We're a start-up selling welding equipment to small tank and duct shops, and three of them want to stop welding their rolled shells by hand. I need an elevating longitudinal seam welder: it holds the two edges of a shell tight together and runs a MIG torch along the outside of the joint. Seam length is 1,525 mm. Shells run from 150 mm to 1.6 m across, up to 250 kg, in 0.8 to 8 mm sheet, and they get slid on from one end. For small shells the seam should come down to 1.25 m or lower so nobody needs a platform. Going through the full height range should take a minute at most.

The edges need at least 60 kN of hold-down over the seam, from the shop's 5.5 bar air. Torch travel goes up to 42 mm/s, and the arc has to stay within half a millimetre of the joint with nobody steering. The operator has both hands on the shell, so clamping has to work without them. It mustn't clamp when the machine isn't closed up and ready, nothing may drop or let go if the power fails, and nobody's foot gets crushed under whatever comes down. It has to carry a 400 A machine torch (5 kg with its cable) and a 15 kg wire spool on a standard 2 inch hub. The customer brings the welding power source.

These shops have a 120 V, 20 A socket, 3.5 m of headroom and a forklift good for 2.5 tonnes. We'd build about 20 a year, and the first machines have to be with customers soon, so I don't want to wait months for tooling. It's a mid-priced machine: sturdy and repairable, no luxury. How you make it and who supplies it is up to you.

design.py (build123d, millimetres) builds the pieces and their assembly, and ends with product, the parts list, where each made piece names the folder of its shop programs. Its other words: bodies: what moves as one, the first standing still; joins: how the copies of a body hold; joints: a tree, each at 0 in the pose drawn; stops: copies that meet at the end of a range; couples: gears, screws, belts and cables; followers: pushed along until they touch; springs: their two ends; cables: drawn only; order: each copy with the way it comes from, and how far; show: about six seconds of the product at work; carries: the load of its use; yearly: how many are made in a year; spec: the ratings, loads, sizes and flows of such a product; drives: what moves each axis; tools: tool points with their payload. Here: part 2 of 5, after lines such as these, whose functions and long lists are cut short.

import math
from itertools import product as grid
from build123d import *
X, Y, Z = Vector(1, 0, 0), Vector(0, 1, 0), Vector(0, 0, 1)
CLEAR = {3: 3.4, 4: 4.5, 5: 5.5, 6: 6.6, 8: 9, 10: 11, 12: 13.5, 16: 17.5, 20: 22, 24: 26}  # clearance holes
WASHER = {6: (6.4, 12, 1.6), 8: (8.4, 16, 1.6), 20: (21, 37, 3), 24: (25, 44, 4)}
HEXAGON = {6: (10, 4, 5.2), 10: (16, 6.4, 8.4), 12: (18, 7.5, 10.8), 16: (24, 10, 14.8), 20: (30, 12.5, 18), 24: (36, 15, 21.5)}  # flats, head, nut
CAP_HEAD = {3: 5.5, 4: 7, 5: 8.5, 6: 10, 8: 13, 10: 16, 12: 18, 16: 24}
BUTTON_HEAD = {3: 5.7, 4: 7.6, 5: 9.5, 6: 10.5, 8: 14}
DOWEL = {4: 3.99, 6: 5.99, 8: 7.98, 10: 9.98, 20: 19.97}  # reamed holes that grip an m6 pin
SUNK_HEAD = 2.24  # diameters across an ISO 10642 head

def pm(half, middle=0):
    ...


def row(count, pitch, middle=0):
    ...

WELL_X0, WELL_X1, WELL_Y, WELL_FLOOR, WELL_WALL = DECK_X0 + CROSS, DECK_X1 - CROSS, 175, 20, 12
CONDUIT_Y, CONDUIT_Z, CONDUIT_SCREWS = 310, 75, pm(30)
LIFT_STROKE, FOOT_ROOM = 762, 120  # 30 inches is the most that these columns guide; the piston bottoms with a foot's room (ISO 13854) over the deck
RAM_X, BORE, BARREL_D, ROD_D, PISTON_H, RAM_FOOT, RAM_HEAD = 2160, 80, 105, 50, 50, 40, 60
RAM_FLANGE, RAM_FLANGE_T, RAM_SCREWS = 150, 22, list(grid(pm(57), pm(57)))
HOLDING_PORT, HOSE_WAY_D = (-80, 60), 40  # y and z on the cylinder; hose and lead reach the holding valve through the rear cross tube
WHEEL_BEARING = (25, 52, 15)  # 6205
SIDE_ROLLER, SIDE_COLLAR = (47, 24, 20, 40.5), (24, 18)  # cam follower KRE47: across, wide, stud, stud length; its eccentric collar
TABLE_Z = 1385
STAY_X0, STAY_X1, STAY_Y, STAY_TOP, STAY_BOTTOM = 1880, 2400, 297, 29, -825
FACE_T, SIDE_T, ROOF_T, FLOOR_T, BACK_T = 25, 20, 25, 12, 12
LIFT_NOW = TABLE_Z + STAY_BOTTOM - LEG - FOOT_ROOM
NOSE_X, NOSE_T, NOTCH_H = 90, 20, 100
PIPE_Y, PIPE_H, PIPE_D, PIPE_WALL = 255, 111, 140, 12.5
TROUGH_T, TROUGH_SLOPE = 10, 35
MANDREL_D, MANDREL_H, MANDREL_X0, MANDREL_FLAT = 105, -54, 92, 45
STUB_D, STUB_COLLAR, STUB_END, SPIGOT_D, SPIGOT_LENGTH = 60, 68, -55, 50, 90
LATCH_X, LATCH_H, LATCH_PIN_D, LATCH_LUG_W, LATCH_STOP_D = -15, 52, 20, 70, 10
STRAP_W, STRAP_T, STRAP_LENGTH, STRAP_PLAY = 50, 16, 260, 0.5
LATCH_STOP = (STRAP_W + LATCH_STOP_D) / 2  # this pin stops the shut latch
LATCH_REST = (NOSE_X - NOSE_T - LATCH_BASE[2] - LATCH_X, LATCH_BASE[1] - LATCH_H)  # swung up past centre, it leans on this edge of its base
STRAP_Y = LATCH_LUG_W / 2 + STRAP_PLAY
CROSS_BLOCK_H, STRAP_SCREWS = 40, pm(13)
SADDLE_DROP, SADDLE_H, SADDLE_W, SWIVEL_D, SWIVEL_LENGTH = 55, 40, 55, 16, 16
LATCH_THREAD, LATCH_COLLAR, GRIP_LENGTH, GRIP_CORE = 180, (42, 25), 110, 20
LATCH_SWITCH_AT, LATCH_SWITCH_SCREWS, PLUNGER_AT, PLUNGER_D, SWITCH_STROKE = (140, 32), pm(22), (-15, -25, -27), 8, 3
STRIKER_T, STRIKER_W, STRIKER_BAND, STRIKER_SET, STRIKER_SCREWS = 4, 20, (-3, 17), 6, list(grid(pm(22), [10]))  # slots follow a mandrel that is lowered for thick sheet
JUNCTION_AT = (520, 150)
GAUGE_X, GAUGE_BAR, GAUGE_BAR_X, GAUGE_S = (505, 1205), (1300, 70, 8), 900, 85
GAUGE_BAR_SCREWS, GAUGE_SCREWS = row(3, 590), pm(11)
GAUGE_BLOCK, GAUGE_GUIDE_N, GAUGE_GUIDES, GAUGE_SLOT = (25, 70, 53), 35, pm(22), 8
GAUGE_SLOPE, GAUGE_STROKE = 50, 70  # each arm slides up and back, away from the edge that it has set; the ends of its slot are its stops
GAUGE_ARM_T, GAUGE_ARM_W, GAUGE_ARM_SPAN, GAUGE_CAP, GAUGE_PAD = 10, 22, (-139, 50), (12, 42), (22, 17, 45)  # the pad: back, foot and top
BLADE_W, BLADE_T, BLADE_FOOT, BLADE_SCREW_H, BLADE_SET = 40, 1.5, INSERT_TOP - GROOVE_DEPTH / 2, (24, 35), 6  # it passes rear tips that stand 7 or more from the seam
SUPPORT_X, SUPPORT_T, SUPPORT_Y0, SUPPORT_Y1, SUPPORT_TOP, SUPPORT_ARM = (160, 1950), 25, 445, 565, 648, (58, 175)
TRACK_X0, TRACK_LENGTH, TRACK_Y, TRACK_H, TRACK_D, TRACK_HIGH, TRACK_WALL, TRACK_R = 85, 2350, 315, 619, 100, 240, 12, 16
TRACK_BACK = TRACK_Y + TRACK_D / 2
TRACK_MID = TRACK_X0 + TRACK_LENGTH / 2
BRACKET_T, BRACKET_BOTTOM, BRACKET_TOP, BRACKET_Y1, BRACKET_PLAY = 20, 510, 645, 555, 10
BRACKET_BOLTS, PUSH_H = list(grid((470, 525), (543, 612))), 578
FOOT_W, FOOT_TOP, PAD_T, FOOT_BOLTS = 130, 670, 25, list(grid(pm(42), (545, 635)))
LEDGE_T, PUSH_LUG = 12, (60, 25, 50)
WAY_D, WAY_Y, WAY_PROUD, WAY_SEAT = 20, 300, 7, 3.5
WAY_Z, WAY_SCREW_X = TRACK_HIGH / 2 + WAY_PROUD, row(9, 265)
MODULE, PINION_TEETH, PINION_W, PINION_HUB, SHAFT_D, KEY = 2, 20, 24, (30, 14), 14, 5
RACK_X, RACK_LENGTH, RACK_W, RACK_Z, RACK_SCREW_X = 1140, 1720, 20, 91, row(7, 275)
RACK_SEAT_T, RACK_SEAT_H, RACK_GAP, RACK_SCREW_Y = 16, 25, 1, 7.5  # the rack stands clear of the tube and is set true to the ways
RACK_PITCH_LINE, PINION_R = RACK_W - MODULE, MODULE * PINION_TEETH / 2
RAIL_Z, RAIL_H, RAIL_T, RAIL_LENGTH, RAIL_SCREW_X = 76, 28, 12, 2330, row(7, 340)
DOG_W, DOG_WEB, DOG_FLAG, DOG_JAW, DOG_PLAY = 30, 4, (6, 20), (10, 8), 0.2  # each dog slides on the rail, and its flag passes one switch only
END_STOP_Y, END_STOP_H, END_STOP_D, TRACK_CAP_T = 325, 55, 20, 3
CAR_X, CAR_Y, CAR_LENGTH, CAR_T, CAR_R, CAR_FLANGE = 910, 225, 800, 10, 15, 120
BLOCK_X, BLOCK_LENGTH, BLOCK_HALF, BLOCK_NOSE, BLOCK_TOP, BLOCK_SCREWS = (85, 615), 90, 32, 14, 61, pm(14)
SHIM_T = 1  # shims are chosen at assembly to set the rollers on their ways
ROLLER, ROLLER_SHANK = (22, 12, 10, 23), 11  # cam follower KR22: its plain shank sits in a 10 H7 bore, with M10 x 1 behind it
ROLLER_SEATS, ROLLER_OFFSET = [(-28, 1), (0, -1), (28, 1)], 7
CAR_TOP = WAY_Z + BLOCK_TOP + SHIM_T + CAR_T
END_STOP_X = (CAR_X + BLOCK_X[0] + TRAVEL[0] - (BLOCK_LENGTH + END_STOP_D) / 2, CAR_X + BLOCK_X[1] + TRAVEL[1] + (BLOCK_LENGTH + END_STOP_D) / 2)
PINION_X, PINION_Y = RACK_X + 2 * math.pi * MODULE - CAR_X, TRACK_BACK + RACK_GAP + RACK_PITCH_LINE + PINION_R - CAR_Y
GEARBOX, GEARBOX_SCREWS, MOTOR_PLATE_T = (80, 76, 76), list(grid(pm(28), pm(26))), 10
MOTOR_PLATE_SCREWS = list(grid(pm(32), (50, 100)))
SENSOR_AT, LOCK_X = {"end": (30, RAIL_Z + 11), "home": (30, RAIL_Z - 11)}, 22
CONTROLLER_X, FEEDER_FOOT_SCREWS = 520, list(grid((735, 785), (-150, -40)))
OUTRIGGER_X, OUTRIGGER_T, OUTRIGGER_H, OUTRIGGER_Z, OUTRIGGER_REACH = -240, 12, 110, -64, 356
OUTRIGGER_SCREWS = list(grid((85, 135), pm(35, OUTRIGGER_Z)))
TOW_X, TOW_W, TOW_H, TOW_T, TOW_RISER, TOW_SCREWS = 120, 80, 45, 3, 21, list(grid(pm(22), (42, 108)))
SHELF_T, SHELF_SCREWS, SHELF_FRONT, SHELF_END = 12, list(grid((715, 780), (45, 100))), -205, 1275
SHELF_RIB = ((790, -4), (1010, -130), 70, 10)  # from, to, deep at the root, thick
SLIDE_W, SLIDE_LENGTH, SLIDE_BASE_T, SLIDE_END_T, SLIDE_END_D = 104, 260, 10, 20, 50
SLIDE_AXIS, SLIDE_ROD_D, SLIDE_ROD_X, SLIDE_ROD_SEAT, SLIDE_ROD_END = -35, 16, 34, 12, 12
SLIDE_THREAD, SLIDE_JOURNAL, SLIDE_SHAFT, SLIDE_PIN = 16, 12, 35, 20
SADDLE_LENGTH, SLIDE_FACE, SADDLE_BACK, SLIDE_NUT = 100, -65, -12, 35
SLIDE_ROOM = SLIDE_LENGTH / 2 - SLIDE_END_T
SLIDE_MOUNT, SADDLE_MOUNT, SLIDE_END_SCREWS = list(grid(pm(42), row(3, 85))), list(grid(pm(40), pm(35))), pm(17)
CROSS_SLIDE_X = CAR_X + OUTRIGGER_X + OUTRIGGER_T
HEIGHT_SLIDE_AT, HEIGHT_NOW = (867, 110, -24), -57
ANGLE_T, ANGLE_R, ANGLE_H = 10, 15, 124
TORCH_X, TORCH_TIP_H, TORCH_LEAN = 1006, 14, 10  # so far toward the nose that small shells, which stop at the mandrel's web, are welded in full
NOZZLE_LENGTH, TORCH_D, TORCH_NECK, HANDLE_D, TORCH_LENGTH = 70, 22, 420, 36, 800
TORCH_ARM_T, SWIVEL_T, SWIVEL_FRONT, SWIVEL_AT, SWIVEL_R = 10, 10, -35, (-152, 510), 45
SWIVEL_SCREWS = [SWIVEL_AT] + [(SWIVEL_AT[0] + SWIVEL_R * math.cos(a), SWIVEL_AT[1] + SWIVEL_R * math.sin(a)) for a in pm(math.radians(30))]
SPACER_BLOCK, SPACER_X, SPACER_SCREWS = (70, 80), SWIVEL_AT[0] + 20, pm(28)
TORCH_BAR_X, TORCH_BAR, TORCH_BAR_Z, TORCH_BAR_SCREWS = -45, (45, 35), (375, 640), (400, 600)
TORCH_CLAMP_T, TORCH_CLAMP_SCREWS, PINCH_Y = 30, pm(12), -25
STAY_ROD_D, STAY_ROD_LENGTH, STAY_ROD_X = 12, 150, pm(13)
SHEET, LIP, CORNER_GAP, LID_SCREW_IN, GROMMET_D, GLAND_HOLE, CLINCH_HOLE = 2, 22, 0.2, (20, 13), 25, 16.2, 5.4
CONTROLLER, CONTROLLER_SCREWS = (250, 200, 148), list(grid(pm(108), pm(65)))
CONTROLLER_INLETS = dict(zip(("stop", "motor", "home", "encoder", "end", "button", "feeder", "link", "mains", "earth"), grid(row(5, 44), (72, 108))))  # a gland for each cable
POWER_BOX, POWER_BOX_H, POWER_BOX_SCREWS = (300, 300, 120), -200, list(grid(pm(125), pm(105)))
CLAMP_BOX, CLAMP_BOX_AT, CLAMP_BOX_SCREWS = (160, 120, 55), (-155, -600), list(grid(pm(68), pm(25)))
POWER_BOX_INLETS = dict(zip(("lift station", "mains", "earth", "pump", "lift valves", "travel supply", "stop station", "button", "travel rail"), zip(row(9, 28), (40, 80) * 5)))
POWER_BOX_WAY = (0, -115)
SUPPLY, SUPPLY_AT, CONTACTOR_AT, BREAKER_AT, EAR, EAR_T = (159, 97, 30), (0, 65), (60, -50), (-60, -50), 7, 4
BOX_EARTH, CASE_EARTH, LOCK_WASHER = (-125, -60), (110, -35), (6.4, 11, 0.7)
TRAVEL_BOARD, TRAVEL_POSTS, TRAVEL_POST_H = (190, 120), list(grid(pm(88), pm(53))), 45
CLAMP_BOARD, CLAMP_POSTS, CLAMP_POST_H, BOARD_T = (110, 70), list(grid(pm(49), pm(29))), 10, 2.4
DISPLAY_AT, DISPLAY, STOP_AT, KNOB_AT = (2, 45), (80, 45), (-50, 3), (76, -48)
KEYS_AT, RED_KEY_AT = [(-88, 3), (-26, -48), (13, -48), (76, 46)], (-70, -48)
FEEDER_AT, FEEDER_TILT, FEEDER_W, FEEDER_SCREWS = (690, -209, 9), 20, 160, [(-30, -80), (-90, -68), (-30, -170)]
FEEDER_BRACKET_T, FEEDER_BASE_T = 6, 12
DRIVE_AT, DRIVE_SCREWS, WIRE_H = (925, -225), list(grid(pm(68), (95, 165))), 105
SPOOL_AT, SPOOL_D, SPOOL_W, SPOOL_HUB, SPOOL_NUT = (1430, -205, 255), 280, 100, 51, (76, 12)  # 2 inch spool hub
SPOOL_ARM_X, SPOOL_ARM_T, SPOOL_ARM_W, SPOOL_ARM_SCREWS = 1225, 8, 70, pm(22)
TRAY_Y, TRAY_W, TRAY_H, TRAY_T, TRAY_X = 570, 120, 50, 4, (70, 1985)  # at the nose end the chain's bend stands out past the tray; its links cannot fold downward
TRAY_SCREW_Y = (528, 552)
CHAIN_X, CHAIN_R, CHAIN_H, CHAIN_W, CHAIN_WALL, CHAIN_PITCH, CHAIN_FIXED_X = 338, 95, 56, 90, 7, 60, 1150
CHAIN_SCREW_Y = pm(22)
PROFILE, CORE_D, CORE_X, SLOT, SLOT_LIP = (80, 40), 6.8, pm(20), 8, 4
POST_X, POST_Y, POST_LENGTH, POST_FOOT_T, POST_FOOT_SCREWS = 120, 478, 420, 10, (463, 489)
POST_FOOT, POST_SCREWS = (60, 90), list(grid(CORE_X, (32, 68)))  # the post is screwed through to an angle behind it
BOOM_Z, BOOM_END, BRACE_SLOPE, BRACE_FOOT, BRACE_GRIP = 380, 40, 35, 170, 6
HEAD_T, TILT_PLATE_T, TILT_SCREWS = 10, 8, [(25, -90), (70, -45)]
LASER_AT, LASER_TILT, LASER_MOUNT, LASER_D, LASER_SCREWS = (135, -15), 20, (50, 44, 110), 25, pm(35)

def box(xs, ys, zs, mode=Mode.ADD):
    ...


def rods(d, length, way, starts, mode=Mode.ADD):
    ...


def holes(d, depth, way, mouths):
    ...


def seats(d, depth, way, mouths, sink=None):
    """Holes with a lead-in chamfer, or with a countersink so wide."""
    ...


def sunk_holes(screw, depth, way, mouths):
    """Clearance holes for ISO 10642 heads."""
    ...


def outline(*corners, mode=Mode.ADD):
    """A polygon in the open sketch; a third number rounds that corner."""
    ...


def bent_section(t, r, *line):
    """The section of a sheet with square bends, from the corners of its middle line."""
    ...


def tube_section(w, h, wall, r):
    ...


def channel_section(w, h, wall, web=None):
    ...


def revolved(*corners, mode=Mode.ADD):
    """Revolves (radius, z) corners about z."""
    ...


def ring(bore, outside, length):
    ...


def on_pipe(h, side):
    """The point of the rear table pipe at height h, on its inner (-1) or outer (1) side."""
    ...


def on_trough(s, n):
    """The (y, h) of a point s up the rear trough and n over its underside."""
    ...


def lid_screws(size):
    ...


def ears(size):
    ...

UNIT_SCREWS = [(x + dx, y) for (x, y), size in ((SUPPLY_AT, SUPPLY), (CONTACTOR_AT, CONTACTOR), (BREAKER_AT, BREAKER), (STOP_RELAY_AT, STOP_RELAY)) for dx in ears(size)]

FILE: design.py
def make_latch_lug():
    root, top, bottom = LATCH_REST[0], 36, -42
    with BuildPart() as part:
        with BuildSketch(Plane.XZ):
            outline((root, bottom), (root, top), (10, top), (-24, 10), (-24, -20), (0, bottom))
        extrude(amount=LATCH_LUG_W / 2, both=True)
        seats(DOWEL[LATCH_PIN_D], LATCH_LUG_W, Y, [(0, -LATCH_LUG_W / 2, 0)])
        seats(DOWEL[LATCH_STOP_D], LATCH_LUG_W, Y, [(LATCH_STOP, -LATCH_LUG_W / 2, -LATCH_STOP)])
    return part.part


def make_latch_strap():
    with BuildPart() as part:
        with BuildSketch(Plane.XZ):
            Rectangle(STRAP_W, STRAP_LENGTH, align=(Align.CENTER, Align.MAX))
            Circle(STRAP_W / 2)
        extrude(amount=STRAP_T / 2, both=True)
        holes(LATCH_PIN_D + 0.1, STRAP_T, Y, [(0, -STRAP_T / 2, 0)])
        holes(CLEAR[10], STRAP_T, Y, grid(STRAP_SCREWS, [-STRAP_T / 2], [CROSS_BLOCK_H / 2 - STRAP_LENGTH]))
    return part.part


def make_latch_block():
    with BuildPart() as part:
        box(pm(STRAP_W / 2), pm(STRAP_Y), pm(CROSS_BLOCK_H / 2))
        holes(24, CROSS_BLOCK_H, Z, [(0, 0, -CROSS_BLOCK_H / 2)])
        for side in (1, -1):
            holes(10, 20, -side * Y, grid(STRAP_SCREWS, [side * STRAP_Y], [0]))
    return part.part


def make_latch_saddle():
    half = SADDLE_W / 2
    with BuildPart() as part:
        with BuildSketch(Plane.YZ):
            Rectangle(2 * STRAP_Y - 0.2, SADDLE_H, align=(Align.CENTER, Align.MIN))
            with Locations((0, SADDLE_DROP)):
                Circle(STUB_D / 2, mode=Mode.SUBTRACT)
        extrude(amount=half, both=True)
        seats(SWIVEL_D, SWIVEL_LENGTH + 2, Z, [(0, 0, 0)])
        holes(5, half, X, [(-half, 0, SWIVEL_LENGTH / 2)])
        holes(5, 14, -X, [(half, y, z) for y, z in STRIKER_SCREWS])
    return part.part


def make_latch_striker():
    """On the saddle's back; its toe comes up under the switch's plunger."""
    t, (low, high), (near, far) = STRIKER_T, STRIKER_BAND, pm(STRIKER_W / 2, LATCH_SWITCH_AT[0] + PLUNGER_AT[1])
    toe, top = NOSE_X - NOSE_T + PLUNGER_AT[0] + PLUNGER_D - LATCH_X - SADDLE_W / 2, LATCH_SWITCH_AT[1] + PLUNGER_AT[2] - MANDREL_H + SADDLE_DROP
    knee = top - 35
    with BuildPart() as part:
        with BuildSketch(Plane.XZ.offset(-far)):
            bent_section(t, 1.5 * t, (t / 2, knee), (t / 2, top - t / 2), (toe, top - t / 2))
        extrude(amount=STRIKER_W)
        with BuildSketch(Plane.YZ):
            outline((-32, low, 3), (60, low, 20), (far, knee - 15, 20), (far, knee), (near, knee), (near, knee - 8, 8), (52, high, 8), (-32, high, 3))
            with Locations(*[(y, z - STRIKER_SET / 2) for y, z in STRIKER_SCREWS]):
                SlotCenterToCenter(STRIKER_SET, CLEAR[5], rotation=90, mode=Mode.SUBTRACT)
        extrude(amount=t)
    return part.part


def latch_screw_profile():
    tip, groove, collar, core = SWIVEL_D / 2 - 0.04, pm(2.6, SWIVEL_LENGTH / 2), LATCH_COLLAR[0] / 2, GRIP_CORE / 2
    under = -LATCH_THREAD - LATCH_COLLAR[1]
    end = under - GRIP_LENGTH + 5
    return [(tip - 1, SWIVEL_LENGTH), (tip, SWIVEL_LENGTH - 1), (tip, groove[1]), (5.5, groove[1]), (5.5, groove[0]), (tip, groove[0]), (tip, 0), (10, 0), (12, -2),
            (12, -LATCH_THREAD), (collar - 5, -LATCH_THREAD), (collar, -LATCH_THREAD - 5), (collar, under + 5), (collar - 5, under), (core, under), (core, end + 1), (core - 1, end)]


def make_latch_screw():
    profile = latch_screw_profile()
    with BuildPart() as part:
        revolved((0, profile[0][1]), *profile, (0, profile[-1][1]))
    return part.part


# ---------------------------------------------------------------- edge gauges

GAUGE_MIDDLE = on_trough(GAUGE_S, TROUGH_T + GAUGE_BAR[2] + GAUGE_GUIDE_N)  # between the two guide screws
GAUGE_GUIDE_AT = [Z * GAUGE_GUIDE_N + (Y * along).rotate(Axis.X, GAUGE_SLOPE - TROUGH_SLOPE) for along in GAUGE_GUIDES]  # on the block
ARM_SEAM = Rot(-GAUGE_SLOPE, 0, 0) * Pos(0, -GAUGE_MIDDLE[0], -GAUGE_MIDDLE[1])  # the tabletop's frame, seen from a lowered arm


def make_gauge_bar():
    length, wide, thick = GAUGE_BAR
    with BuildPart() as part:
        box(pm(length / 2), pm(wide / 2), (0, thick))
        sunk_holes(8, thick, -Z, grid(GAUGE_BAR_SCREWS, [0], [thick]))
        spots = [x - GAUGE_BAR_X + GAUGE_BLOCK[0] / 2 + shift for x in GAUGE_X for shift in row(3, 120)]  # three places for each gauge
        holes(6, thick, Z, grid(spots, GAUGE_SCREWS, [0]))
    return part.part


def make_gauge_block():
    thick, length, high = GAUGE_BLOCK
    with BuildPart() as part:
        box((0, thick), pm(length / 2), (0, high))
        holes(CLEAR[6], high, Z, grid([thick / 2], GAUGE_SCREWS, [0]))
        holes(6, thick, X, [*GAUGE_GUIDE_AT, Z * GAUGE_GUIDE_N])
    return part.part


def make_gauge_arm():
    """It lies along y, with its origin between the guide screws when it is down."""
    (low, high), (back, foot, top), half = GAUGE_ARM_SPAN, GAUGE_PAD, GAUGE_ARM_W / 2
    pad = [(ARM_SEAM * Pos(0, y, h)).position for y, h in ((BLADE_T, foot), (back, foot), (back, top), (BLADE_T, top))]
    with BuildPart() as part:
        with BuildSketch(Plane.YZ):
            outline((low, -half), (high, -half), (high, half), (low, half))
            outline(*[(corner.Y, corner.Z) for corner in pad])
            with Locations((high, 0)):
                RectangleRounded(*GAUGE_CAP, 4)
            with Locations((-GAUGE_STROKE / 2, 0)):
                SlotCenterToCenter(GAUGE_GUIDES[1] - GAUGE_GUIDES[0] + GAUGE_STROKE, GAUGE_SLOT, mode=Mode.SUBTRACT)
        extrude(amount=GAUGE_ARM_T / 2, both=True)
        holes(4, 12, Y.rotate(Axis.X, -GAUGE_SLOPE), [(ARM_SEAM * Pos(0, BLADE_T, h)).position for h in BLADE_SCREW_H])
    return part.part


def make_gauge_blade():
    """Its front face lies on the seam; the slot lets it down for thick sheet."""
    (low, high), half = BLADE_SCREW_H, BLADE_W / 2
    with BuildPart() as part:
        with BuildSketch(Plane.XZ):
            outline((-half, BLADE_FOOT), (half, BLADE_FOOT), (half, 10), (8, GAUGE_PAD[1]), (8, high + 2 * BLADE_SET), (-8, high + 2 * BLADE_SET), (-8, GAUGE_PAD[1]), (-half, 10))
            with Locations((0, (low + high + BLADE_SET) / 2)):
                SlotCenterToCenter(high - low + BLADE_SET, CLEAR[4], rotation=90, mode=Mode.SUBTRACT)
        extrude(amount=-BLADE_T)
    return part.part


# ---------------------------------------------------------------- track

def make_track_support():
    low, high = SUPPORT_ARM
    with BuildPart() as part:
        with BuildSketch(Plane.YZ):
            outline(on_pipe(low, 1), (SUPPORT_Y1, low, 150), (SUPPORT_Y1, SUPPORT_TOP), (SUPPORT_Y0, SUPPORT_TOP), (SUPPORT_Y0, high, 40), on_pipe(high, 1))
            with Locations((PIPE_Y, PIPE_H)):
                Circle(PIPE_D / 2, mode=Mode.SUBTRACT)
        extrude(amount=SUPPORT_T)
        holes(20, SUPPORT_T, X, [(0, y, h) for y, h in BRACKET_BOLTS])
        holes(8, 20, -Z, grid([SUPPORT_T / 2], POST_FOOT_SCREWS, [SUPPORT_TOP]))
        holes(5, 20, -Z, grid([SUPPORT_T / 2], TRAY_SCREW_Y, [SUPPORT_TOP]))
        holes(5, 15, X, [(0, JUNCTION_AT[0], JUNCTION_AT[1] + h) for h in CONDUIT_SCREWS])
    return part.part


def make_track_ledge():
    with BuildPart() as part:
        box((-BRACKET_T - 15, 0), (SUPPORT_Y0 - 45, SUPPORT_Y1 + 15), (-LEDGE_T, 0))
    return part.part


def make_push_lug():
    wide, thick, high = PUSH_LUG
    with BuildPart() as part:
        box((SUPPORT_T - wide, SUPPORT_T), (0, thick), pm(high / 2))
        holes(20, thick, Y, [(-BRACKET_T / 2 - 2, 0, 0)])
    return part.part


def make_track_bracket():
    front = TRACK_BACK + PAD_T + BRACKET_T
    with BuildPart() as part:
        with BuildSketch(Plane.YZ):
            outline((front, BRACKET_BOTTOM), (BRACKET_Y1, BRACKET_BOTTOM), (BRACKET_Y1, BRACKET_TOP, 15), (front, BRACKET_TOP))
            with Locations(*BRACKET_BOLTS):
                SlotCenterToCenter(BRACKET_PLAY, CLEAR[20], mode=Mode.SUBTRACT)
        extrude(amount=-BRACKET_T)
    return part.part


def make_track_foot():
    with BuildPart() as part:
        with BuildSketch(Plane.XZ):
            outline((-FOOT_W / 2, BRACKET_BOTTOM), (FOOT_W / 2, BRACKET_BOTTOM), (FOOT_W / 2, FOOT_TOP), (-FOOT_W / 2, FOOT_TOP))
            with Locations(*FOOT_BOLTS):
                SlotCenterToCenter(BRACKET_PLAY, CLEAR[20], rotation=90, mode=Mode.SUBTRACT)
        extrude(amount=-BRACKET_T)
    return part.part


def make_track_pad():
    with BuildPart() as part:
        box(pm(FOOT_W / 2), (0, PAD_T), (BRACKET_BOTTOM, FOOT_TOP))
        holes(20, PAD_T, -Y, [(x, PAD_T, h) for x, h in FOOT_BOLTS])
    return part.part


def make_track():
    way_y, top = WAY_Y - TRACK_Y, TRACK_HIGH / 2
    with BuildPart() as part:
        with BuildSketch(Plane.YZ):
            tube_section(TRACK_D, TRACK_HIGH, TRACK_WALL, TRACK_R)
            with Locations(*grid([way_y], pm(WAY_Z))):
                Circle(WAY_D / 2, mode=Mode.SUBTRACT)
        extrude(amount=TRACK_LENGTH / 2, both=True)
        for side in (1, -1):
            holes(5, TRACK_WALL, -side * Z, grid(WAY_SCREW_X, [way_y], [side * top]))
        holes(10, TRACK_WALL, -Z, [(x - TRACK_MID, END_STOP_Y - TRACK_Y, top) for x in END_STOP_X])
        holes(6, TRACK_WALL, Y, grid(RAIL_SCREW_X, [-TRACK_D / 2], [RAIL_Z]))
    return part.part


def make_track_cap():
    with BuildPart() as part:
        with BuildSketch(Plane.YZ):
            RectangleRounded(TRACK_D - 4, TRACK_HIGH - 10, TRACK_R - 2)
        extrude(amount=TRACK_CAP_T)
    return part.part


def make_round_way():
    with BuildPart() as part:
        with BuildSketch(Plane.YZ):
            Circle(WAY_D / 2)
        extrude(amount=TRACK_LENGTH / 2, both=True)
        holes(CLEAR[5], WAY_D, -Z, grid(WAY_SCREW_X, [0], [WAY_D / 2]))
        holes(9, WAY_D / 2 - WAY_SEAT, -Z, grid(WAY_SCREW_X, [0], [WAY_D / 2]))
    return part.part


BACKLASH = 0.15


def make_rack():
    """A gap lies on x = 0; the teeth point to +y from the pitch line on y = 0."""
    lean, pitch = math.tan(math.radians(20)), math.pi * MODULE
    half, gaps = pitch / 4 + BACKLASH / 2, 2 * int(RACK_LENGTH / pitch / 2) - 1
    teeth = [(x + way * (half + y * lean), y) for x in row(gaps, pitch) for way, y in ((-1, MODULE), (-1, -1.25 * MODULE), (1, -1.25 * MODULE), (1, MODULE))]
    with BuildPart() as part:
        with BuildSketch():
            outline((-RACK_LENGTH / 2, -RACK_PITCH_LINE), (-RACK_LENGTH / 2, MODULE), *teeth, (RACK_LENGTH / 2, MODULE), (RACK_LENGTH / 2, -RACK_PITCH_LINE))
        extrude(amount=RACK_W / 2, both=True)
        holes(CLEAR[5], RACK_W, Z, grid(RACK_SCREW_X, [RACK_SCREW_Y - RACK_PITCH_LINE], [-RACK_W / 2]))
    return part.part


def make_rack_seat():
    with BuildPart() as part:
        box(pm(RACK_LENGTH / 2), (0, RACK_SEAT_T), (-RACK_SEAT_H, 0))
        holes(5, 16, -Z, grid(RACK_SCREW_X, [RACK_GAP + RACK_SCREW_Y], [0]))
    return part.part


def make_pinion():
    """A tooth lies on +x."""
    base, root, tip = PINION_R * math.cos(math.radians(20)), PINION_R - 1.25 * MODULE, PINION_R + MODULE

    def involute(r):
        angle = math.acos(base / max(r, base))
        return math.tan(angle) - angle

    def flank(r, tooth, side):
        half = (math.pi * MODULE / 2 - BACKLASH) / (2 * PINION_R) + involute(PINION_R) - involute(r)
        turn = 2 * math.pi * tooth / PINION_TEETH + side * half
        return r * math.cos(turn), r * math.sin(turn)

    with BuildPart() as part:
        with BuildSketch():
            with BuildLine():
                for k in range(PINION_TEETH):
                    for side in (1, -1):
                        Line(flank(root, k, side), flank(base, k, side))
                        ThreePointArc(*[flank(r, k, side) for r in (base, PINION_R, tip)])
                    RadiusArc(flank(tip, k, 1), flank(tip, k, -1), tip)
                    RadiusArc(flank(root, k + 1, -1), flank(root, k, 1), root)
            make_face()
        extrude(amount=PINION_W / 2, both=True)
        rods(*PINION_HUB, Z, [(0, 0, PINION_W / 2)])
        holes(SHAFT_D, PINION_W + PINION_HUB[1], Z, [(0, 0, -PINION_W / 2)])
        box((0, SHAFT_D / 2 + 2.3), pm(KEY / 2), pm(PINION_W + PINION_HUB[1]), Mode.SUBTRACT)  # keyway DIN 6885
        holes(5, PINION_HUB[0] / 2, -Y, [(0, PINION_HUB[0] / 2, (PINION_W + PINION_HUB[1]) / 2)])
    return part.part


def make_limit_rail():
    with BuildPart() as part:
        box(pm(RAIL_LENGTH / 2), (-RAIL_T, 0), pm(RAIL_H / 2))
        sunk_holes(6, RAIL_T, Y, grid(RAIL_SCREW_X, [-RAIL_T], [0]))
    return part.part


def make_limit_dog():
    """It straddles the rail, whose face lies on y = 0; flag and set screw are on the upper side."""
    (proud, flag), (deep, jaw), low = DOG_FLAG, DOG_JAW, -RAIL_H / 2
    top, high, front = jaw - low, DOG_PLAY - low, -DOG_WEB - proud
    with BuildPart() as part:
        with BuildSketch(Plane.YZ):
            outline((-DOG_WEB, -top), (deep, -top), (deep, low), (0, low), (0, high), (deep, high), (deep, top), (front, top), (front, top - flag), (-DOG_WEB, top - flag))
        extrude(amount=DOG_W / 2, both=True)
        holes(5, top - high, -Z, [(0, deep / 2, top)])
    return part.part


def make_end_stop():
    return ring(CLEAR[10], END_STOP_D, END_STOP_H)


def make_chain_tray():
    with BuildPart() as part:
        with BuildSketch(Plane.YZ):
            channel_section(TRAY_W, TRAY_H, TRAY_T)
        extrude(amount=TRAY_X[1] - TRAY_X[0])
        sunk_holes(5, TRAY_T, -Z, [(x + SUPPORT_T / 2 - TRAY_X[0], y - TRAY_Y, TRAY_T) for x in SUPPORT_X for y in TRAY_SCREW_Y])
        holes(CLEAR[6], TRAY_T, Z, grid([CHAIN_FIXED_X - TRAY_X[0]], CHAIN_SCREW_Y, [0]))
    return part.part


# ---------------------------------------------------------------- carriage

ROLLER_OUT = (WAY_D + ROLLER[0]) / 2  # from the way's centre to a roller's


def roller_seats():
    """Where each cam follower's stud enters its block, and the way that the roller stands off."""
    c = math.sqrt(0.5)
    return [((x, side * (ROLLER_OUT - ROLLER_OFFSET) * c, (ROLLER_OUT + ROLLER_OFFSET) * c), Vector(0, side * c, -c)) for x, side in ROLLER_SEATS]


def make_carriage():
    mid, way_y = CAR_TOP - CAR_T / 2, WAY_Y - CAR_Y
    with BuildPart() as part:
        with BuildSketch(Plane.YZ):
            bent_section(CAR_T, CAR_R, (CAR_FLANGE, mid), (CAR_T / 2, mid), (CAR_T / 2, -mid), (CAR_FLANGE, -mid))
        extrude(amount=CAR_LENGTH)
        for side in (1, -1):
            sunk_holes(8, CAR_T, -side * Z, [(x + dx, way_y, side * CAR_TOP) for x in BLOCK_X for dx in BLOCK_SCREWS])
        holes(8, CAR_T, -Z, [(PINION_X + x, y, CAR_TOP) for x, y in MOTOR_PLATE_SCREWS])
        holes(6, CAR_T, -Z, [(TOW_X + x, y, CAR_TOP) for x, y in TOW_SCREWS])
        holes(10, CAR_T, -Z, [(x, y, CAR_TOP) for x, y in SHELF_SCREWS])
        holes(12, CAR_T, -Z, [(CAR_LENGTH / 2, way_y, CAR_TOP)])  # for a lifting eye
        holes(10, CAR_T, Z, [(LOCK_X, way_y, -CAR_TOP)])
        holes(10, CAR_T, Y, [(x, 0, z) for x, z in OUTRIGGER_SCREWS + FEEDER_FOOT_SCREWS])
        holes(6, CAR_T, Y, [(CONTROLLER_X + x, 0, z) for x, z in (*CONTROLLER_SCREWS, CASE_EARTH)])
        holes(4, CAR_T, Y, [(CONTROLLER_X + x, 0, 0) for x in ears(SUPPLY)])
        holes(12, CAR_T, Y, [(x, 0, z) for x, z in SENSOR_AT.values()])
    return part.part


def make_block_shim():
    with BuildPart() as part:
        box(pm(BLOCK_LENGTH / 2), pm(BLOCK_HALF), (0, SHIM_T))
        holes(CLEAR[8], SHIM_T, Z, grid(BLOCK_SCREWS, [0], [0]))
    return part.part


def make_roller_block():
    apex = ROLLER_OFFSET * math.sqrt(2)
    corners = [(BLOCK_NOSE - apex, BLOCK_NOSE), (BLOCK_HALF, BLOCK_HALF + apex), (BLOCK_HALF, BLOCK_TOP)]
    with BuildPart() as part:
        with BuildSketch(Plane.YZ):
            outline(*corners, *[(-y, z) for y, z in corners[::-1]])
        extrude(amount=BLOCK_LENGTH / 2, both=True)
        holes(8, 22, -Z, grid(BLOCK_SCREWS, [0], [BLOCK_TOP]))
        for mouth, way in roller_seats():
            seats(ROLLER[2], ROLLER[3] + 5, -way, [mouth])  # reamed for the shank, tapped beyond it
    return part.part


def make_motor_plate():
    half, back = GEARBOX[0] / 2 + 10, PINION_Y + GEARBOX[1] / 2
    with BuildPart() as part:
        with BuildSketch():
            outline((-half, 30, 8), (half, 30, 8), (half, back, 8), (-half, back, 8))
            with Locations(*MOTOR_PLATE_SCREWS):
                SlotCenterToCenter(8, CLEAR[8], rotation=90, mode=Mode.SUBTRACT)  # slots set the mesh
        extrude(amount=MOTOR_PLATE_T)
        holes(CLEAR[6], MOTOR_PLATE_T, Z, [(x, PINION_Y + y, 0) for x, y in GEARBOX_SCREWS])
    return part.part


def make_tow_riser():
    with BuildPart() as part:
        box(pm(TOW_W / 2), (28, CAR_FLANGE), (0, TOW_RISER))
        holes(CLEAR[6], TOW_RISER, Z, [(x, y, 0) for x, y in TOW_SCREWS])
    return part.part


def make_tow_arm():
    half, chain = (TOW_W - TOW_T) / 2, TRAY_Y - CAR_Y
    front, flanges, flat = 28, chain - CHAIN_W / 2 - 10, TOW_W / 2 - 2 * TOW_T
    with BuildPart() as part:
        with BuildSketch(Plane.XZ.offset(-front)):
            bent_section(TOW_T, TOW_T, (-half, TOW_H), (-half, TOW_T / 2), (half, TOW_T / 2), (half, TOW_H))
        extrude(amount=front - flanges)
        with BuildSketch(Plane.YZ):
            outline((front, 0), (flanges, 0), (flanges, 22), (flanges - 30, TOW_H), (front + 20, TOW_H), (front, 22))
        extrude(amount=TOW_W, both=True, mode=Mode.INTERSECT)
        box(pm(flat - 4), (flanges, chain + CHAIN_W / 2), (0, TOW_T))
        holes(CLEAR[6], TOW_T, Z, [(x, y, 0) for x, y in TOW_SCREWS])
        holes(CLEAR[6], TOW_T, Z, [(0, chain + y, 0) for y in CHAIN_SCREW_Y])
    return part.part


def make_outrigger_back():
    with BuildPart() as part:
        box((OUTRIGGER_X, OUTRIGGER_SCREWS[-1][0] + 20), (-OUTRIGGER_T, 0), pm(OUTRIGGER_H / 2, OUTRIGGER_Z))
        holes(CLEAR[10], OUTRIGGER_T, -Y, [(x, 0, z) for x, z in OUTRIGGER_SCREWS])
    return part.part


def make_outrigger():
    with BuildPart() as part:
        box((-OUTRIGGER_T, 0), (CAR_Y - OUTRIGGER_T - OUTRIGGER_REACH, CAR_Y - OUTRIGGER_T), pm(OUTRIGGER_H / 2))
        holes(CLEAR[6], OUTRIGGER_T, -X, [(0, y, z) for z, y in SLIDE_MOUNT])
    return part.part


def make_shelf():
    left, front = SHELF_SCREWS[0][0] - 20, SHELF_FRONT
    with BuildPart() as part:
        with BuildSketch():
            outline((left, CAR_FLANGE), (left, 25), (DRIVE_AT[0] - 110, front, 10), (SHELF_END, front, 8), (SHELF_END, front + 150, 8), (DRIVE_AT[0] + 90, front + 150, 40), (CAR_LENGTH + 30, CAR_FLANGE, 20))
        extrude(amount=SHELF_T)
        holes(CLEAR[10], SHELF_T, Z, [(x, y, 0) for x, y in SHELF_SCREWS])
        holes(8, SHELF_T, Z, [(DRIVE_AT[0] + x, DRIVE_AT[1] + y, 0) for x, y in DRIVE_SCREWS])
        holes(8, SHELF_T, Z, [(SPOOL_ARM_X + x, SPOOL_FOOT_Y, 0) for x in SPOOL_ARM_SCREWS])
    return part.part


def make_shelf_rib():
    start, end, deep, thick = SHELF_RIB
    length = round(math.dist(start, end))
    with BuildPart() as part:
        with BuildSketch(Plane.XZ):
            outline((0, 0), (0, -deep), (60, -deep), (length, -10), (length, 0))
        extrude(amount=thick)
    return part.part


SPOOL_ARM_Y = SPOOL_AT[1] + SPOOL_W / 2 + 15
SPOOL_FOOT_Y = SPOOL_ARM_Y + 52


def make_spool_arm():
    t, half, x, z = SPOOL_ARM_T, SPOOL_ARM_W / 2, SPOOL_AT[0] - SPOOL_ARM_X, SPOOL_AT[2]
    with BuildPart() as part:
        with BuildSketch(Plane.YZ):
            bent_section(t, 1.5 * t, (72, t / 2), (t / 2, t / 2), (t / 2, 45))
        extrude(amount=half, both=True)
        with BuildSketch(Plane.XZ):
            outline((-half, 45), (half, 45), (x + 50, z, 20), (x, z + 50, 20))
        extrude(amount=-t)
        holes(CLEAR[16], t, Y, [(x, 0, z)])
        holes(CLEAR[8], t, Z, grid(SPOOL_ARM_SCREWS, [SPOOL_FOOT_Y - SPOOL_ARM_Y], [0]))
    return part.part


def on_feeder(y, z):
    """The carriage's (y, z) of a point on the feeder control's side."""
    turned = Vector(0, y, z).rotate(Axis.X, FEEDER_TILT)
    return FEEDER_AT[1] + turned.Y, FEEDER_AT[2] + turned.Z


def make_feeder_bracket():
    t, side = FEEDER_BRACKET_T, FEEDER_AT[0] + FEEDER_W
    low, high = pm(75, (FEEDER_FOOT_SCREWS[0][1] + FEEDER_FOOT_SCREWS[1][1]) / 2)
    with BuildPart() as part:
        with BuildSketch(Plane.XY.offset(low)):
            bent_section(t, 1.5 * t, (FEEDER_FOOT_SCREWS[0][0] - 20, -t / 2), (side + t / 2, -t / 2), (side + t / 2, -60))
        extrude(amount=high - low)
        with BuildSketch(Plane.YZ.offset(side)):
            outline((-60, low), (-60, high), (*on_feeder(-115, -25), 10), (*on_feeder(-115, -75), 10), (*on_feeder(-40, -200), 10))
        extrude(amount=t)
        holes(CLEAR[10], t, -Y, [(x, 0, z) for x, z in FEEDER_FOOT_SCREWS])
        holes(CLEAR[6], t, X, [(side, *on_feeder(y, z)) for y, z in FEEDER_SCREWS])
    return part.part


# ---------------------------------------------------------------- slides and torch holder

def make_slide_base():
    with BuildPart() as part:
        box(pm(SLIDE_W / 2), (-SLIDE_BASE_T, 0), pm(SLIDE_LENGTH / 2))
        holes(6, SLIDE_BASE_T, -Y, [(x, 0, z) for x, z in SLIDE_MOUNT])
        sunk_holes(6, SLIDE_BASE_T, -Y, grid(SLIDE_END_SCREWS, [0], pm(SLIDE_ROOM + SLIDE_END_T / 2)))
    return part.part


def make_slide_end():
    with BuildPart() as part:
        box(pm(SLIDE_W / 2), (-SLIDE_BASE_T - SLIDE_END_D, -SLIDE_BASE_T), (0, SLIDE_END_T))
        seats(SLIDE_ROD_END, SLIDE_ROD_SEAT, Z, grid(pm(SLIDE_ROD_X), [SLIDE_AXIS], [0]))
        seats(SLIDE_THREAD, SLIDE_END_T, -Z, [(0, SLIDE_AXIS, SLIDE_END_T)])
        holes(6, 15, -Y, grid(SLIDE_END_SCREWS, [-SLIDE_BASE_T], [SLIDE_END_T / 2]))
    return part.part


def slide_rod_end():
    tip, r, spigot = SLIDE_ROOM + SLIDE_ROD_SEAT - 2, SLIDE_ROD_D / 2 - 0.02, SLIDE_ROD_END / 2 - 0.01
    return [(spigot - 0.5, tip), (spigot, tip - 0.5), (spigot, SLIDE_ROOM), (r - 0.5, SLIDE_ROOM), (r, SLIDE_ROOM - 0.5)]


def make_slide_rod():
    end = slide_rod_end()
    with BuildPart() as part:
        revolved((0, end[0][1]), *end, *[(r, -z) for r, z in end[::-1]], (0, -end[0][1]))
    return part.part

def slide_screw_profile():
    r, journal, shoulder = SLIDE_THREAD / 2, SLIDE_JOURNAL / 2 - 0.02, SLIDE_ROOM - 0.05
    low, high = -SLIDE_LENGTH / 2, SLIDE_LENGTH / 2 + SLIDE_SHAFT
    return [(journal - 0.5, low), (journal, low + 0.5), (journal, -shoulder), (r - 1, -shoulder), (r, 1 - shoulder), (r, shoulder - 1), (r - 1, shoulder), (journal, shoulder), (journal, high - 0.5), (journal - 0.5, high)]


def make_slide_screw():
    profile = slide_screw_profile()
    with BuildPart() as part:
        revolved((0, profile[0][1]), *profile, (0, profile[-1][1]))
        holes(DOWEL[4], SLIDE_JOURNAL, X, [(-SLIDE_JOURNAL / 2, 0, SLIDE_LENGTH / 2 + SLIDE_PIN)])
    return part.part


def make_slide_saddle():
    half = SADDLE_LENGTH / 2
    with BuildPart() as part:
        box(pm(SLIDE_W / 2), (SLIDE_FACE, SADDLE_BACK), pm(half))
        seats(SLIDE_ROD_D, SADDLE_LENGTH, Z, grid(pm(SLIDE_ROD_X), [SLIDE_AXIS], [-half]))
        holes(SLIDE_THREAD, SLIDE_NUT, Z, [(0, SLIDE_AXIS, -half)])
        holes(CLEAR[SLIDE_THREAD], SADDLE_LENGTH - SLIDE_NUT, -Z, [(0, SLIDE_AXIS, half)])
        holes(6, 15, Y, [(x, SLIDE_FACE, z) for x, z in SADDLE_MOUNT])
    return part.part


def make_slide_angle():
    """From the middle of the cross saddle's face to the back of the height slide."""
    t, x, y, z = ANGLE_T, HEIGHT_SLIDE_AT[0] - CROSS_SLIDE_X + SLIDE_FACE, HEIGHT_SLIDE_AT[1], HEIGHT_SLIDE_AT[2] - OUTRIGGER_Z
    with BuildPart() as part:
        with BuildSketch():
            bent_section(t, ANGLE_R + 5, (t / 2, -SADDLE_LENGTH / 2), (t / 2, y + t / 2), (x + SLIDE_W / 2 + 5, y + t / 2))
        extrude(amount=ANGLE_H / 2, both=True)
        holes(CLEAR[6], t, X, [(0, dy, dz) for dz, dy in SADDLE_MOUNT])
        holes(CLEAR[6], t, Y, [(x + dx, y, z + dz) for dx, dz in SLIDE_MOUNT if dz <= 0])
    return part.part


TORCH = Pos(TORCH_X, 0, TABLE_Z + TORCH_TIP_H) * Rot(0, TORCH_LEAN, 0)
TORCH_ARM_AT = Vector(HEIGHT_SLIDE_AT[0], HEIGHT_SLIDE_AT[1] + SLIDE_FACE, TABLE_Z + TRACK_H + HEIGHT_SLIDE_AT[2] + HEIGHT_NOW)
SPACER_Y = (SWIVEL_FRONT + SWIVEL_T, TORCH_ARM_AT.Y - TORCH_ARM_T)
SPACER_SEATS = [(TORCH * Pos(SPACER_X - 5, TORCH_ARM_AT.Y, SWIVEL_AT[1] + z)).position for z in SPACER_SCREWS]


def make_torch_arm():
    w, h = SLIDE_W / 2, SADDLE_LENGTH / 2
    with BuildPart() as part:
        with BuildSketch(Plane.XZ):
            outline((-w, h, 4), (-w, -h, 4), (w, -h, 15), (115, -150, 10), (170, -150, 10), (145, h, 10))
        extrude(amount=TORCH_ARM_T)
        holes(CLEAR[6], TORCH_ARM_T, -Y, [(x, 0, z) for x, z in SADDLE_MOUNT])
        holes(CLEAR[8], TORCH_ARM_T, -Y, [seat - TORCH_ARM_AT for seat in SPACER_SEATS])
    return part.part


def make_swivel_block():
    wide, high = SPACER_BLOCK
    with BuildPart() as part:
        box(pm(wide / 2, SPACER_X), SPACER_Y, pm(high / 2, SWIVEL_AT[1]))
        holes(8, 22, Y, [(x, SPACER_Y[0], z) for x, z in SWIVEL_SCREWS])
        holes(8, 22, -Y, [(SPACER_X - 5, SPACER_Y[1], SWIVEL_AT[1] + z) for z in SPACER_SCREWS])
    return part.part


def make_swivel_plate():
    edge, (low, high) = TORCH_BAR_X + TORCH_BAR[0] / 2, TORCH_BAR_Z
    with BuildPart() as part:
        with BuildSketch(Plane.XZ):
            outline((SWIVEL_AT[0] - 32, SWIVEL_AT[1], 22), (-75, low, 5), (edge, low), (edge, high), (-85, high, 5))
            with Locations(SWIVEL_AT):
                for middle in pm(30):
                    SlotArc(Edge.make_circle(SWIVEL_R, start_angle=middle - 14, end_angle=middle + 14), CLEAR[8], mode=Mode.SUBTRACT)
        extrude(amount=-SWIVEL_T)
        holes(CLEAR[8], SWIVEL_T, Y, [(SWIVEL_AT[0], 0, SWIVEL_AT[1]), *grid([TORCH_BAR_X], [0], TORCH_BAR_SCREWS)])
    return part.part


def make_torch_bar():
    (wide, deep), (low, high) = TORCH_BAR, TORCH_BAR_Z
    with BuildPart() as part:
        box(pm(wide / 2), pm(deep / 2), TORCH_BAR_Z)
        holes(8, 22, Y, grid([0], [-deep / 2], TORCH_BAR_SCREWS))
        holes(6, 18, Z, grid(TORCH_CLAMP_SCREWS, [0], [low]))
        holes(STAY_ROD_D, 20, -Z, grid(STAY_ROD_X, [0], [high]))
    return part.part


TORCH_BAR_Y = SPACER_Y[0] + TORCH_BAR[1] / 2


def make_torch_clamp():
    with BuildPart() as part:
        with BuildSketch():
            outline((-85, -38), (25, -38), (25, 22), (-85, 22))
            Rectangle(2, 38, align=(Align.CENTER, Align.MAX), mode=Mode.SUBTRACT)
        extrude(amount=TORCH_CLAMP_T)
        seats(TORCH_D, TORCH_CLAMP_T, -Z, [(0, 0, TORCH_CLAMP_T)])
        holes(CLEAR[6], TORCH_CLAMP_T, Z, [(TORCH_BAR_X + x, TORCH_BAR_Y, 0) for x in TORCH_CLAMP_SCREWS])
        holes(CLEAR[8], 25, -X, [(25, PINCH_Y, TORCH_CLAMP_T / 2)])
        holes(8, 26, -X, [(0, PINCH_Y, TORCH_CLAMP_T / 2)])
    return part.part


def make_cable_stay():
    with BuildPart() as part:
        rods(STAY_ROD_D, STAY_ROD_LENGTH + 15, Z, [(0, 0, -15)])
    return part.part


# ---------------------------------------------------------------- boxes and boards

def tray(size):
    """A box folded from one sheet: back, four walls and two lips, which take clinch nuts for the lid. The corners are closed and welded."""
    (w, h, d), t = size, SHEET
    x, y, relief = (w - t) / 2, (h - t) / 2, 2.5 * t
    with BuildPart() as part:
        with BuildSketch(Plane.YZ):
            bent_section(t, t, (LIP - h / 2, d - t / 2), (-y, d - t / 2), (-y, t / 2), (y, t / 2), (y, d - t / 2), (h / 2 - LIP, d - t / 2))
        extrude(amount=w / 2 - t - CORNER_GAP, both=True)
        for side in (1, -1):
            box((side * (w / 2 - 2 * t), side * w), pm(h), (0, relief), Mode.SUBTRACT)
        with BuildSketch(Plane.XZ):
            bent_section(t, t, (-x, d), (-x, t / 2), (x, t / 2), (x, d))
        extrude(amount=h / 2 - 2 * t, both=True)
        for side in (1, -1):
            box(pm(t / 2, side * x), pm(h / 2), (relief, d))
        holes(CLINCH_HOLE, t, -Z, [(u, v, d) for u, v in lid_screws(size)])
    return part.part


def lid(size):
    with BuildPart() as part:
        with BuildSketch():
            RectangleRounded(*size[:2], 4)
            with Locations(*lid_screws(size)):
                Circle(CLEAR[4] / 2, mode=Mode.SUBTRACT)
        extrude(amount=SHEET)
    return part.part


def make_controller_case():
    with BuildPart() as part:
        add(tray(CONTROLLER))
        holes(CLEAR[6], SHEET, Z, [(x, y, 0) for x, y in (*CONTROLLER_SCREWS, CASE_EARTH)])
        holes(CLEAR[4], SHEET, Z, grid(ears(SUPPLY), [0], [0]))
        holes(7.1, SHEET, Z, [(x, y, 0) for x, y in TRAVEL_POSTS])
        holes(GLAND_HOLE, SHEET, -Y, [(x, CONTROLLER[1] / 2, z) for x, z in CONTROLLER_INLETS.values()])
    return part.part


def make_controller_panel():
    with BuildPart() as part:
        add(lid(CONTROLLER))
        box(pm(DISPLAY[0] / 2, DISPLAY_AT[0]), pm(DISPLAY[1] / 2, DISPLAY_AT[1]), (0, SHEET), Mode.SUBTRACT)
        holes(16.2, SHEET, Z, [(*STOP_AT, 0)])
        holes(12.2, SHEET, Z, [(*at, 0) for at in (*KEYS_AT, RED_KEY_AT, KNOB_AT)])
    return part.part


def make_power_box():
    with BuildPart() as part:
        add(tray(POWER_BOX))
        holes(CLEAR[6], SHEET, Z, [(x, y, 0) for x, y in (*POWER_BOX_SCREWS, BOX_EARTH)])
        holes(CLEAR[4], SHEET, Z, [(x, y, 0) for x, y in UNIT_SCREWS])
        holes(GROMMET_D, SHEET, Z, [(*POWER_BOX_WAY, 0)])
        holes(GLAND_HOLE, SHEET, Y, [(x, -POWER_BOX[1] / 2, z) for x, z in POWER_BOX_INLETS.values()])
    return part.part


def make_power_box_lid():
    return lid(POWER_BOX)


def make_clamp_box():
    with BuildPart() as part:
        add(tray(CLAMP_BOX))
        holes(CLEAR[5], SHEET, Z, [(x, y, 0) for x, y in CLAMP_BOX_SCREWS])
        holes(7.1, SHEET, Z, [(x, y, 0) for x, y in CLAMP_POSTS])
        for side in (1, -1):
            holes(GROMMET_D, SHEET, -side * Y, [(0, side * CLAMP_BOX[1] / 2, CLAMP_BOX[2] / 2)])
    return part.part


def make_clamp_box_lid():
    return lid(CLAMP_BOX)


def board(size, posts):
    with BuildPart() as part:
        with BuildSketch():
            Rectangle(*size)
            with Locations(*posts):
                Circle(4.3 / 2, mode=Mode.SUBTRACT)
        extrude(amount=BOARD_T)
    return part.part


def make_travel_board():
    return board(TRAVEL_BOARD, TRAVEL_POSTS)


def make_clamp_board():
    return board(CLAMP_BOARD, CLAMP_POSTS)


# ---------------------------------------------------------------- laser arm: places count from the middle of the post's foot

BRACE_COS, BRACE_SIN = math.cos(math.radians(BRACE_SLOPE)), math.sin(math.radians(BRACE_SLOPE))
BRACE_LENGTH = (BOOM_Z - PROFILE[1] / 2 - BRACE_FOOT) / BRACE_SIN  # along its middle
BOOM_LENGTH = POST_Y - PROFILE[1] / 2 - BOOM_END


def slot_mouths():
    """The middle of each slot's mouth, and the turn that points it outward."""
    (w, h), cores = PROFILE, CORE_X
    return [Location((x, side * h / 2), 90 - 90 * side) for x in cores for side in (1, -1)] + [Location((side * w / 2, 0), -90 * side) for side in (1, -1)]


def t_slot_profile(start, end):
    half = [(SLOT / 2, 0), (SLOT / 2, -SLOT_LIP), (10, -SLOT_LIP), (10, -6), (4.5, -12)]
    with BuildPart() as part:
        with BuildSketch(Plane.XY.offset(start)):
            RectangleRounded(*PROFILE, 3)
            with Locations(*slot_mouths()):
                outline(*half, *[(-x, y) for x, y in half[::-1]], mode=Mode.SUBTRACT)
            with Locations(*grid(CORE_X, [0])):
                Circle(CORE_D / 2, mode=Mode.SUBTRACT)
            outline((-5, -16), (5, -16), (5, -12), (12, -4), (12, 4), (5, 12), (5, 16), (-5, 16), (-5, 12), (-12, 4), (-12, -4), (-5, -12), mode=Mode.SUBTRACT)
        extrude(amount=end - start)
    return part.part


def make_laser_post():
    with BuildPart() as part:
        add(t_slot_profile(0, POST_LENGTH))
        holes(CLEAR[8], PROFILE[1], Y, [(x, -PROFILE[1] / 2, z) for x, z in (*POST_SCREWS, *grid(CORE_X, [BOOM_Z]))])
    return part.part


def make_laser_boom():
    with BuildPart() as part:
        add(t_slot_profile(0, BOOM_LENGTH))
        holes(8, 20, Z, grid(CORE_X, [0], [0]))
        holes(8, 20, -Z, grid(CORE_X, [0], [BOOM_LENGTH]))
    return part.part


def brace_ends():
    """The middle of each mitred end and the way into the brace, square to that end."""
    return [(Vector(0, 0, 0), Vector(0, -BRACE_SIN, BRACE_COS)), (Vector(0, 0, BRACE_LENGTH), Vector(0, -BRACE_COS, -BRACE_SIN))]


def make_laser_brace():
    half = PROFILE[1] / 2
    low, high = half * BRACE_SIN / BRACE_COS, half * BRACE_COS / BRACE_SIN
    with BuildPart() as part:
        add(t_slot_profile(-low, BRACE_LENGTH + high))
        with BuildSketch(Plane.YZ):
            outline((-half, -low), (half, low), (half, BRACE_LENGTH - high), (-half, BRACE_LENGTH + high))
        extrude(amount=PROFILE[0], both=True, mode=Mode.INTERSECT)
        for middle, way in brace_ends():
            holes(CLEAR[8], BRACE_GRIP + 5, way, [middle + X * x - way * 5 for x in CORE_X])
            holes(14, 53, way, [middle + X * x + way * BRACE_GRIP for x in CORE_X])
    return part.part


def make_post_foot():
    (wide, high), t, screws = POST_FOOT, POST_FOOT_T, SUPPORT_X[0] + SUPPORT_T / 2 - POST_X
    start, back = -PROFILE[0] / 2 - 5, PROFILE[1] / 2 + t
    with BuildPart() as part:
        with BuildSketch(Plane.YZ.offset(start)):
            outline((back, -t), (back, high - t), (back - t, high - t), (back - t, 0), (back - wide, 0), (back - wide, -t))
        extrude(amount=screws + SUPPORT_T / 2 - start)
        holes(8, t, -Y, [(x, back, z) for x, z in POST_SCREWS])
        holes(CLEAR[8], t, -Z, [(screws, y - POST_Y, 0) for y in POST_FOOT_SCREWS])
    return part.part


def make_laser_head():
    with BuildPart() as part:
        with BuildSketch(Plane.XZ):
            outline((-40, -105, 10), (40, -105, 10), (88, -55, 10), (88, 5, 10), (20, 85, 28), (-40, 20, 10))
        extrude(amount=HEAD_T)
        sunk_holes(8, HEAD_T, Y, grid(CORE_X, [-HEAD_T], [0]))
        holes(8, HEAD_T, -Y, [(x, 0, z) for x, z in TILT_SCREWS])
    return part.part


LASER = Pos(LASER_AT[0], -BOOM_END, LASER_AT[1]) * Rot(0, -LASER_TILT, 0)
LASER_SEATS = [(LASER * Pos(-LASER_MOUNT[0] / 2 + 8, LASER_MOUNT[1] / 2 + TILT_PLATE_T, z)).position for z in LASER_SCREWS]


def make_tilt_plate():
    (pivot, lock) = TILT_SCREWS
    with BuildPart() as part:
        with BuildSketch(Plane.XZ):
            outline((-28, -85, 8), (-5, -160, 15), (150, -70, 8), (118, 30, 8), (85, 25, 8), (55, -30, 15))
            with Locations(pivot):
                SlotArc(Edge.make_circle(math.dist(pivot, lock), start_angle=15, end_angle=52), CLEAR[8], mode=Mode.SUBTRACT)
        extrude(amount=TILT_PLATE_T)
        holes(CLEAR[8], TILT_PLATE_T, -Y, [(pivot[0], 0, pivot[1])])
        sunk_holes(6, TILT_PLATE_T, -Y, [(seat.X, 0, seat.Z) for seat in LASER_SEATS])
    return part.part


def make_laser_mount():
    wide, deep, high = LASER_MOUNT
    with BuildPart() as part:
        box(pm(wide / 2), pm(deep / 2), pm(high / 2))
        seats(LASER_D, high, Z, [(4, 0, -high / 2)])
        holes(6, 16, -Y, grid([8 - wide / 2], [deep / 2], LASER_SCREWS))
        holes(6, wide / 2, -X, [(wide / 2, 0, 25)])
    return part.part


# ---------------------------------------------------------------- bought parts, by their outsides

def hexagon(flats, low, high):
    with BuildSketch(Plane.XY.offset(low)) as section:
        RegularPolygon(flats / 2, 6, major_radius=False)
    extrude(section.sketch, high - low)


def make_standard(code):
    """A screw, nut, washer, pin, standoff or gland, by its name in the standards."""
    kind, size = code.split()
    d, length = ([float(n) for n in size.lstrip("M").split("x")] + [0])[:2]
    with BuildPart() as part:
        if kind in ("ISO4762", "ISO7380", "ISO10642", "ISO4017", "ISO4026"):
            rods(d, length, -Z, [(0, 0, 0)])
        if kind == "ISO4762":
            rods(CAP_HEAD[d], d, Z, [(0, 0, 0)])
        elif kind == "ISO7380":
            r = BUTTON_HEAD[d] / 2
            revolved((0, 0), (r, 0), (r, 0.25 * d, 0.15 * d), (0.42 * r, 0.55 * d), (0, 0.55 * d))
        elif kind == "ISO10642":
            revolved((0, 0), (SUNK_HEAD * d / 2, 0), (0, -SUNK_HEAD * d / 2))
        elif kind == "ISO4017":
            hexagon(HEXAGON[d][0], 0, HEXAGON[d][1])
        elif kind in ("ISO4032", "ISO4035"):
            hexagon(HEXAGON[d][0], 0, HEXAGON[d][2] if kind == "ISO4032" else d / 2)
            holes(d, d, Z, [(0, 0, 0)])
        elif kind == "ISO7089":
            add(ring(*WASHER[d]))
        elif kind == "ISO2338":
            rods(d, length, Z, [(0, 0, 0)])
        elif kind == "STANDOFF":
            add(ring(d, 7.1, length))
        elif kind == "CLINCH":
            revolved((d / 2, -0.9), (CLINCH_HOLE / 2, -0.9), (CLINCH_HOLE / 2, 0), (3.95, 0), (3.95, 2), (d / 2, 2))
        elif kind == "GLAND":
            revolved((5, -8), (8, -8), (8, 0), (10.6, 0), (10.6, 20), (7.6, 25), (5, 25))
        socket = {"ISO4762": d, "ISO7380": 0.55 * d, "ISO10642": 0, "ISO4026": 0}.get(kind)
        if socket is not None:
            with BuildSketch(Plane.XY.offset(socket)):
                RegularPolygon((0.4 if kind == "ISO4762" else 0.28) * d, 6, major_radius=False)
            extrude(amount=-0.45 * d, mode=Mode.SUBTRACT)
    return part.part


def make_inner_ring():
    return ring(WHEEL_BEARING[0], 33.6, WHEEL_BEARING[2])


def make_outer_ring():
    return ring(34, *WHEEL_BEARING[1:])


def make_follower_stud(size):
    across, wide, stud, length = size
    with BuildPart() as part:
        revolved((0, -length), (stud / 2, -length), (stud / 2, 0), (0.38 * across, 0), (0.38 * across, 0.9), (0.3 * across, 0.9), (0.3 * across, wide + 1.1), (0.38 * across, wide + 1.1), (0.38 * across, wide + 2), (0, wide + 2))
    return part.part


def make_roller_stud():
    """The plain shank is h7."""
    with BuildPart() as part:
        add(make_follower_stud(ROLLER))
        revolved((ROLLER[2] / 2 - 0.005, 0), (ROLLER[2], 0), (ROLLER[2], -ROLLER_SHANK), (ROLLER[2] / 2 - 0.005, -ROLLER_SHANK), mode=Mode.SUBTRACT)
    return part.part


def make_side_roller_stud():
    with BuildPart() as part:
        add(make_follower_stud(SIDE_ROLLER))
        rods(SIDE_COLLAR[0] - 0.04, SIDE_COLLAR[1], -Z, [(0, 0, 0)])
    return part.part


def make_follower_roller(size):
    across, wide, *_ = size
    with BuildPart() as part:
        revolved((0.3 * across + 0.03, 1), (across / 2, 1), (across / 2, wide + 1), (0.3 * across + 0.03, wide + 1))
    return part.part


RAM_INSIDE = LIFT_STROKE + PISTON_H
ROD_LENGTH = TABLE_Z + STAY_TOP - ROOF_T - WELL_FLOOR - RAM_FOOT - LIFT_NOW


def make_lift_barrel():
    top = RAM_FOOT + RAM_INSIDE
    with BuildPart() as part:
        box(pm(RAM_FLANGE / 2), pm(RAM_FLANGE / 2), (0, RAM_FLANGE_T))
        rods(BARREL_D, top + RAM_HEAD, Z, [(0, 0, 0)])
        box(pm(30), (HOLDING_PORT[0] - 25, 0), pm(25, HOLDING_PORT[1]))  # holding valve
        rods(36, 50, -Y, [(0, HOLDING_PORT[0] - 25, HOLDING_PORT[1])])  # its coil
        holes(BORE, RAM_INSIDE, Z, [(0, 0, RAM_FOOT)])
        holes(ROD_D + 0.1, RAM_HEAD, Z, [(0, 0, top)])
        holes(CLEAR[16], RAM_FLANGE_T, Z, [(x, y, 0) for x, y in RAM_SCREWS])
    return part.part


def make_lift_rod():
    with BuildPart() as part:
        rods(BORE - 0.1, PISTON_H, Z, [(0, 0, 0)])
        rods(ROD_D, ROD_LENGTH, Z, [(0, 0, 0)])
        holes(20, 40, -Z, [(0, 0, ROD_LENGTH)])
    return part.part
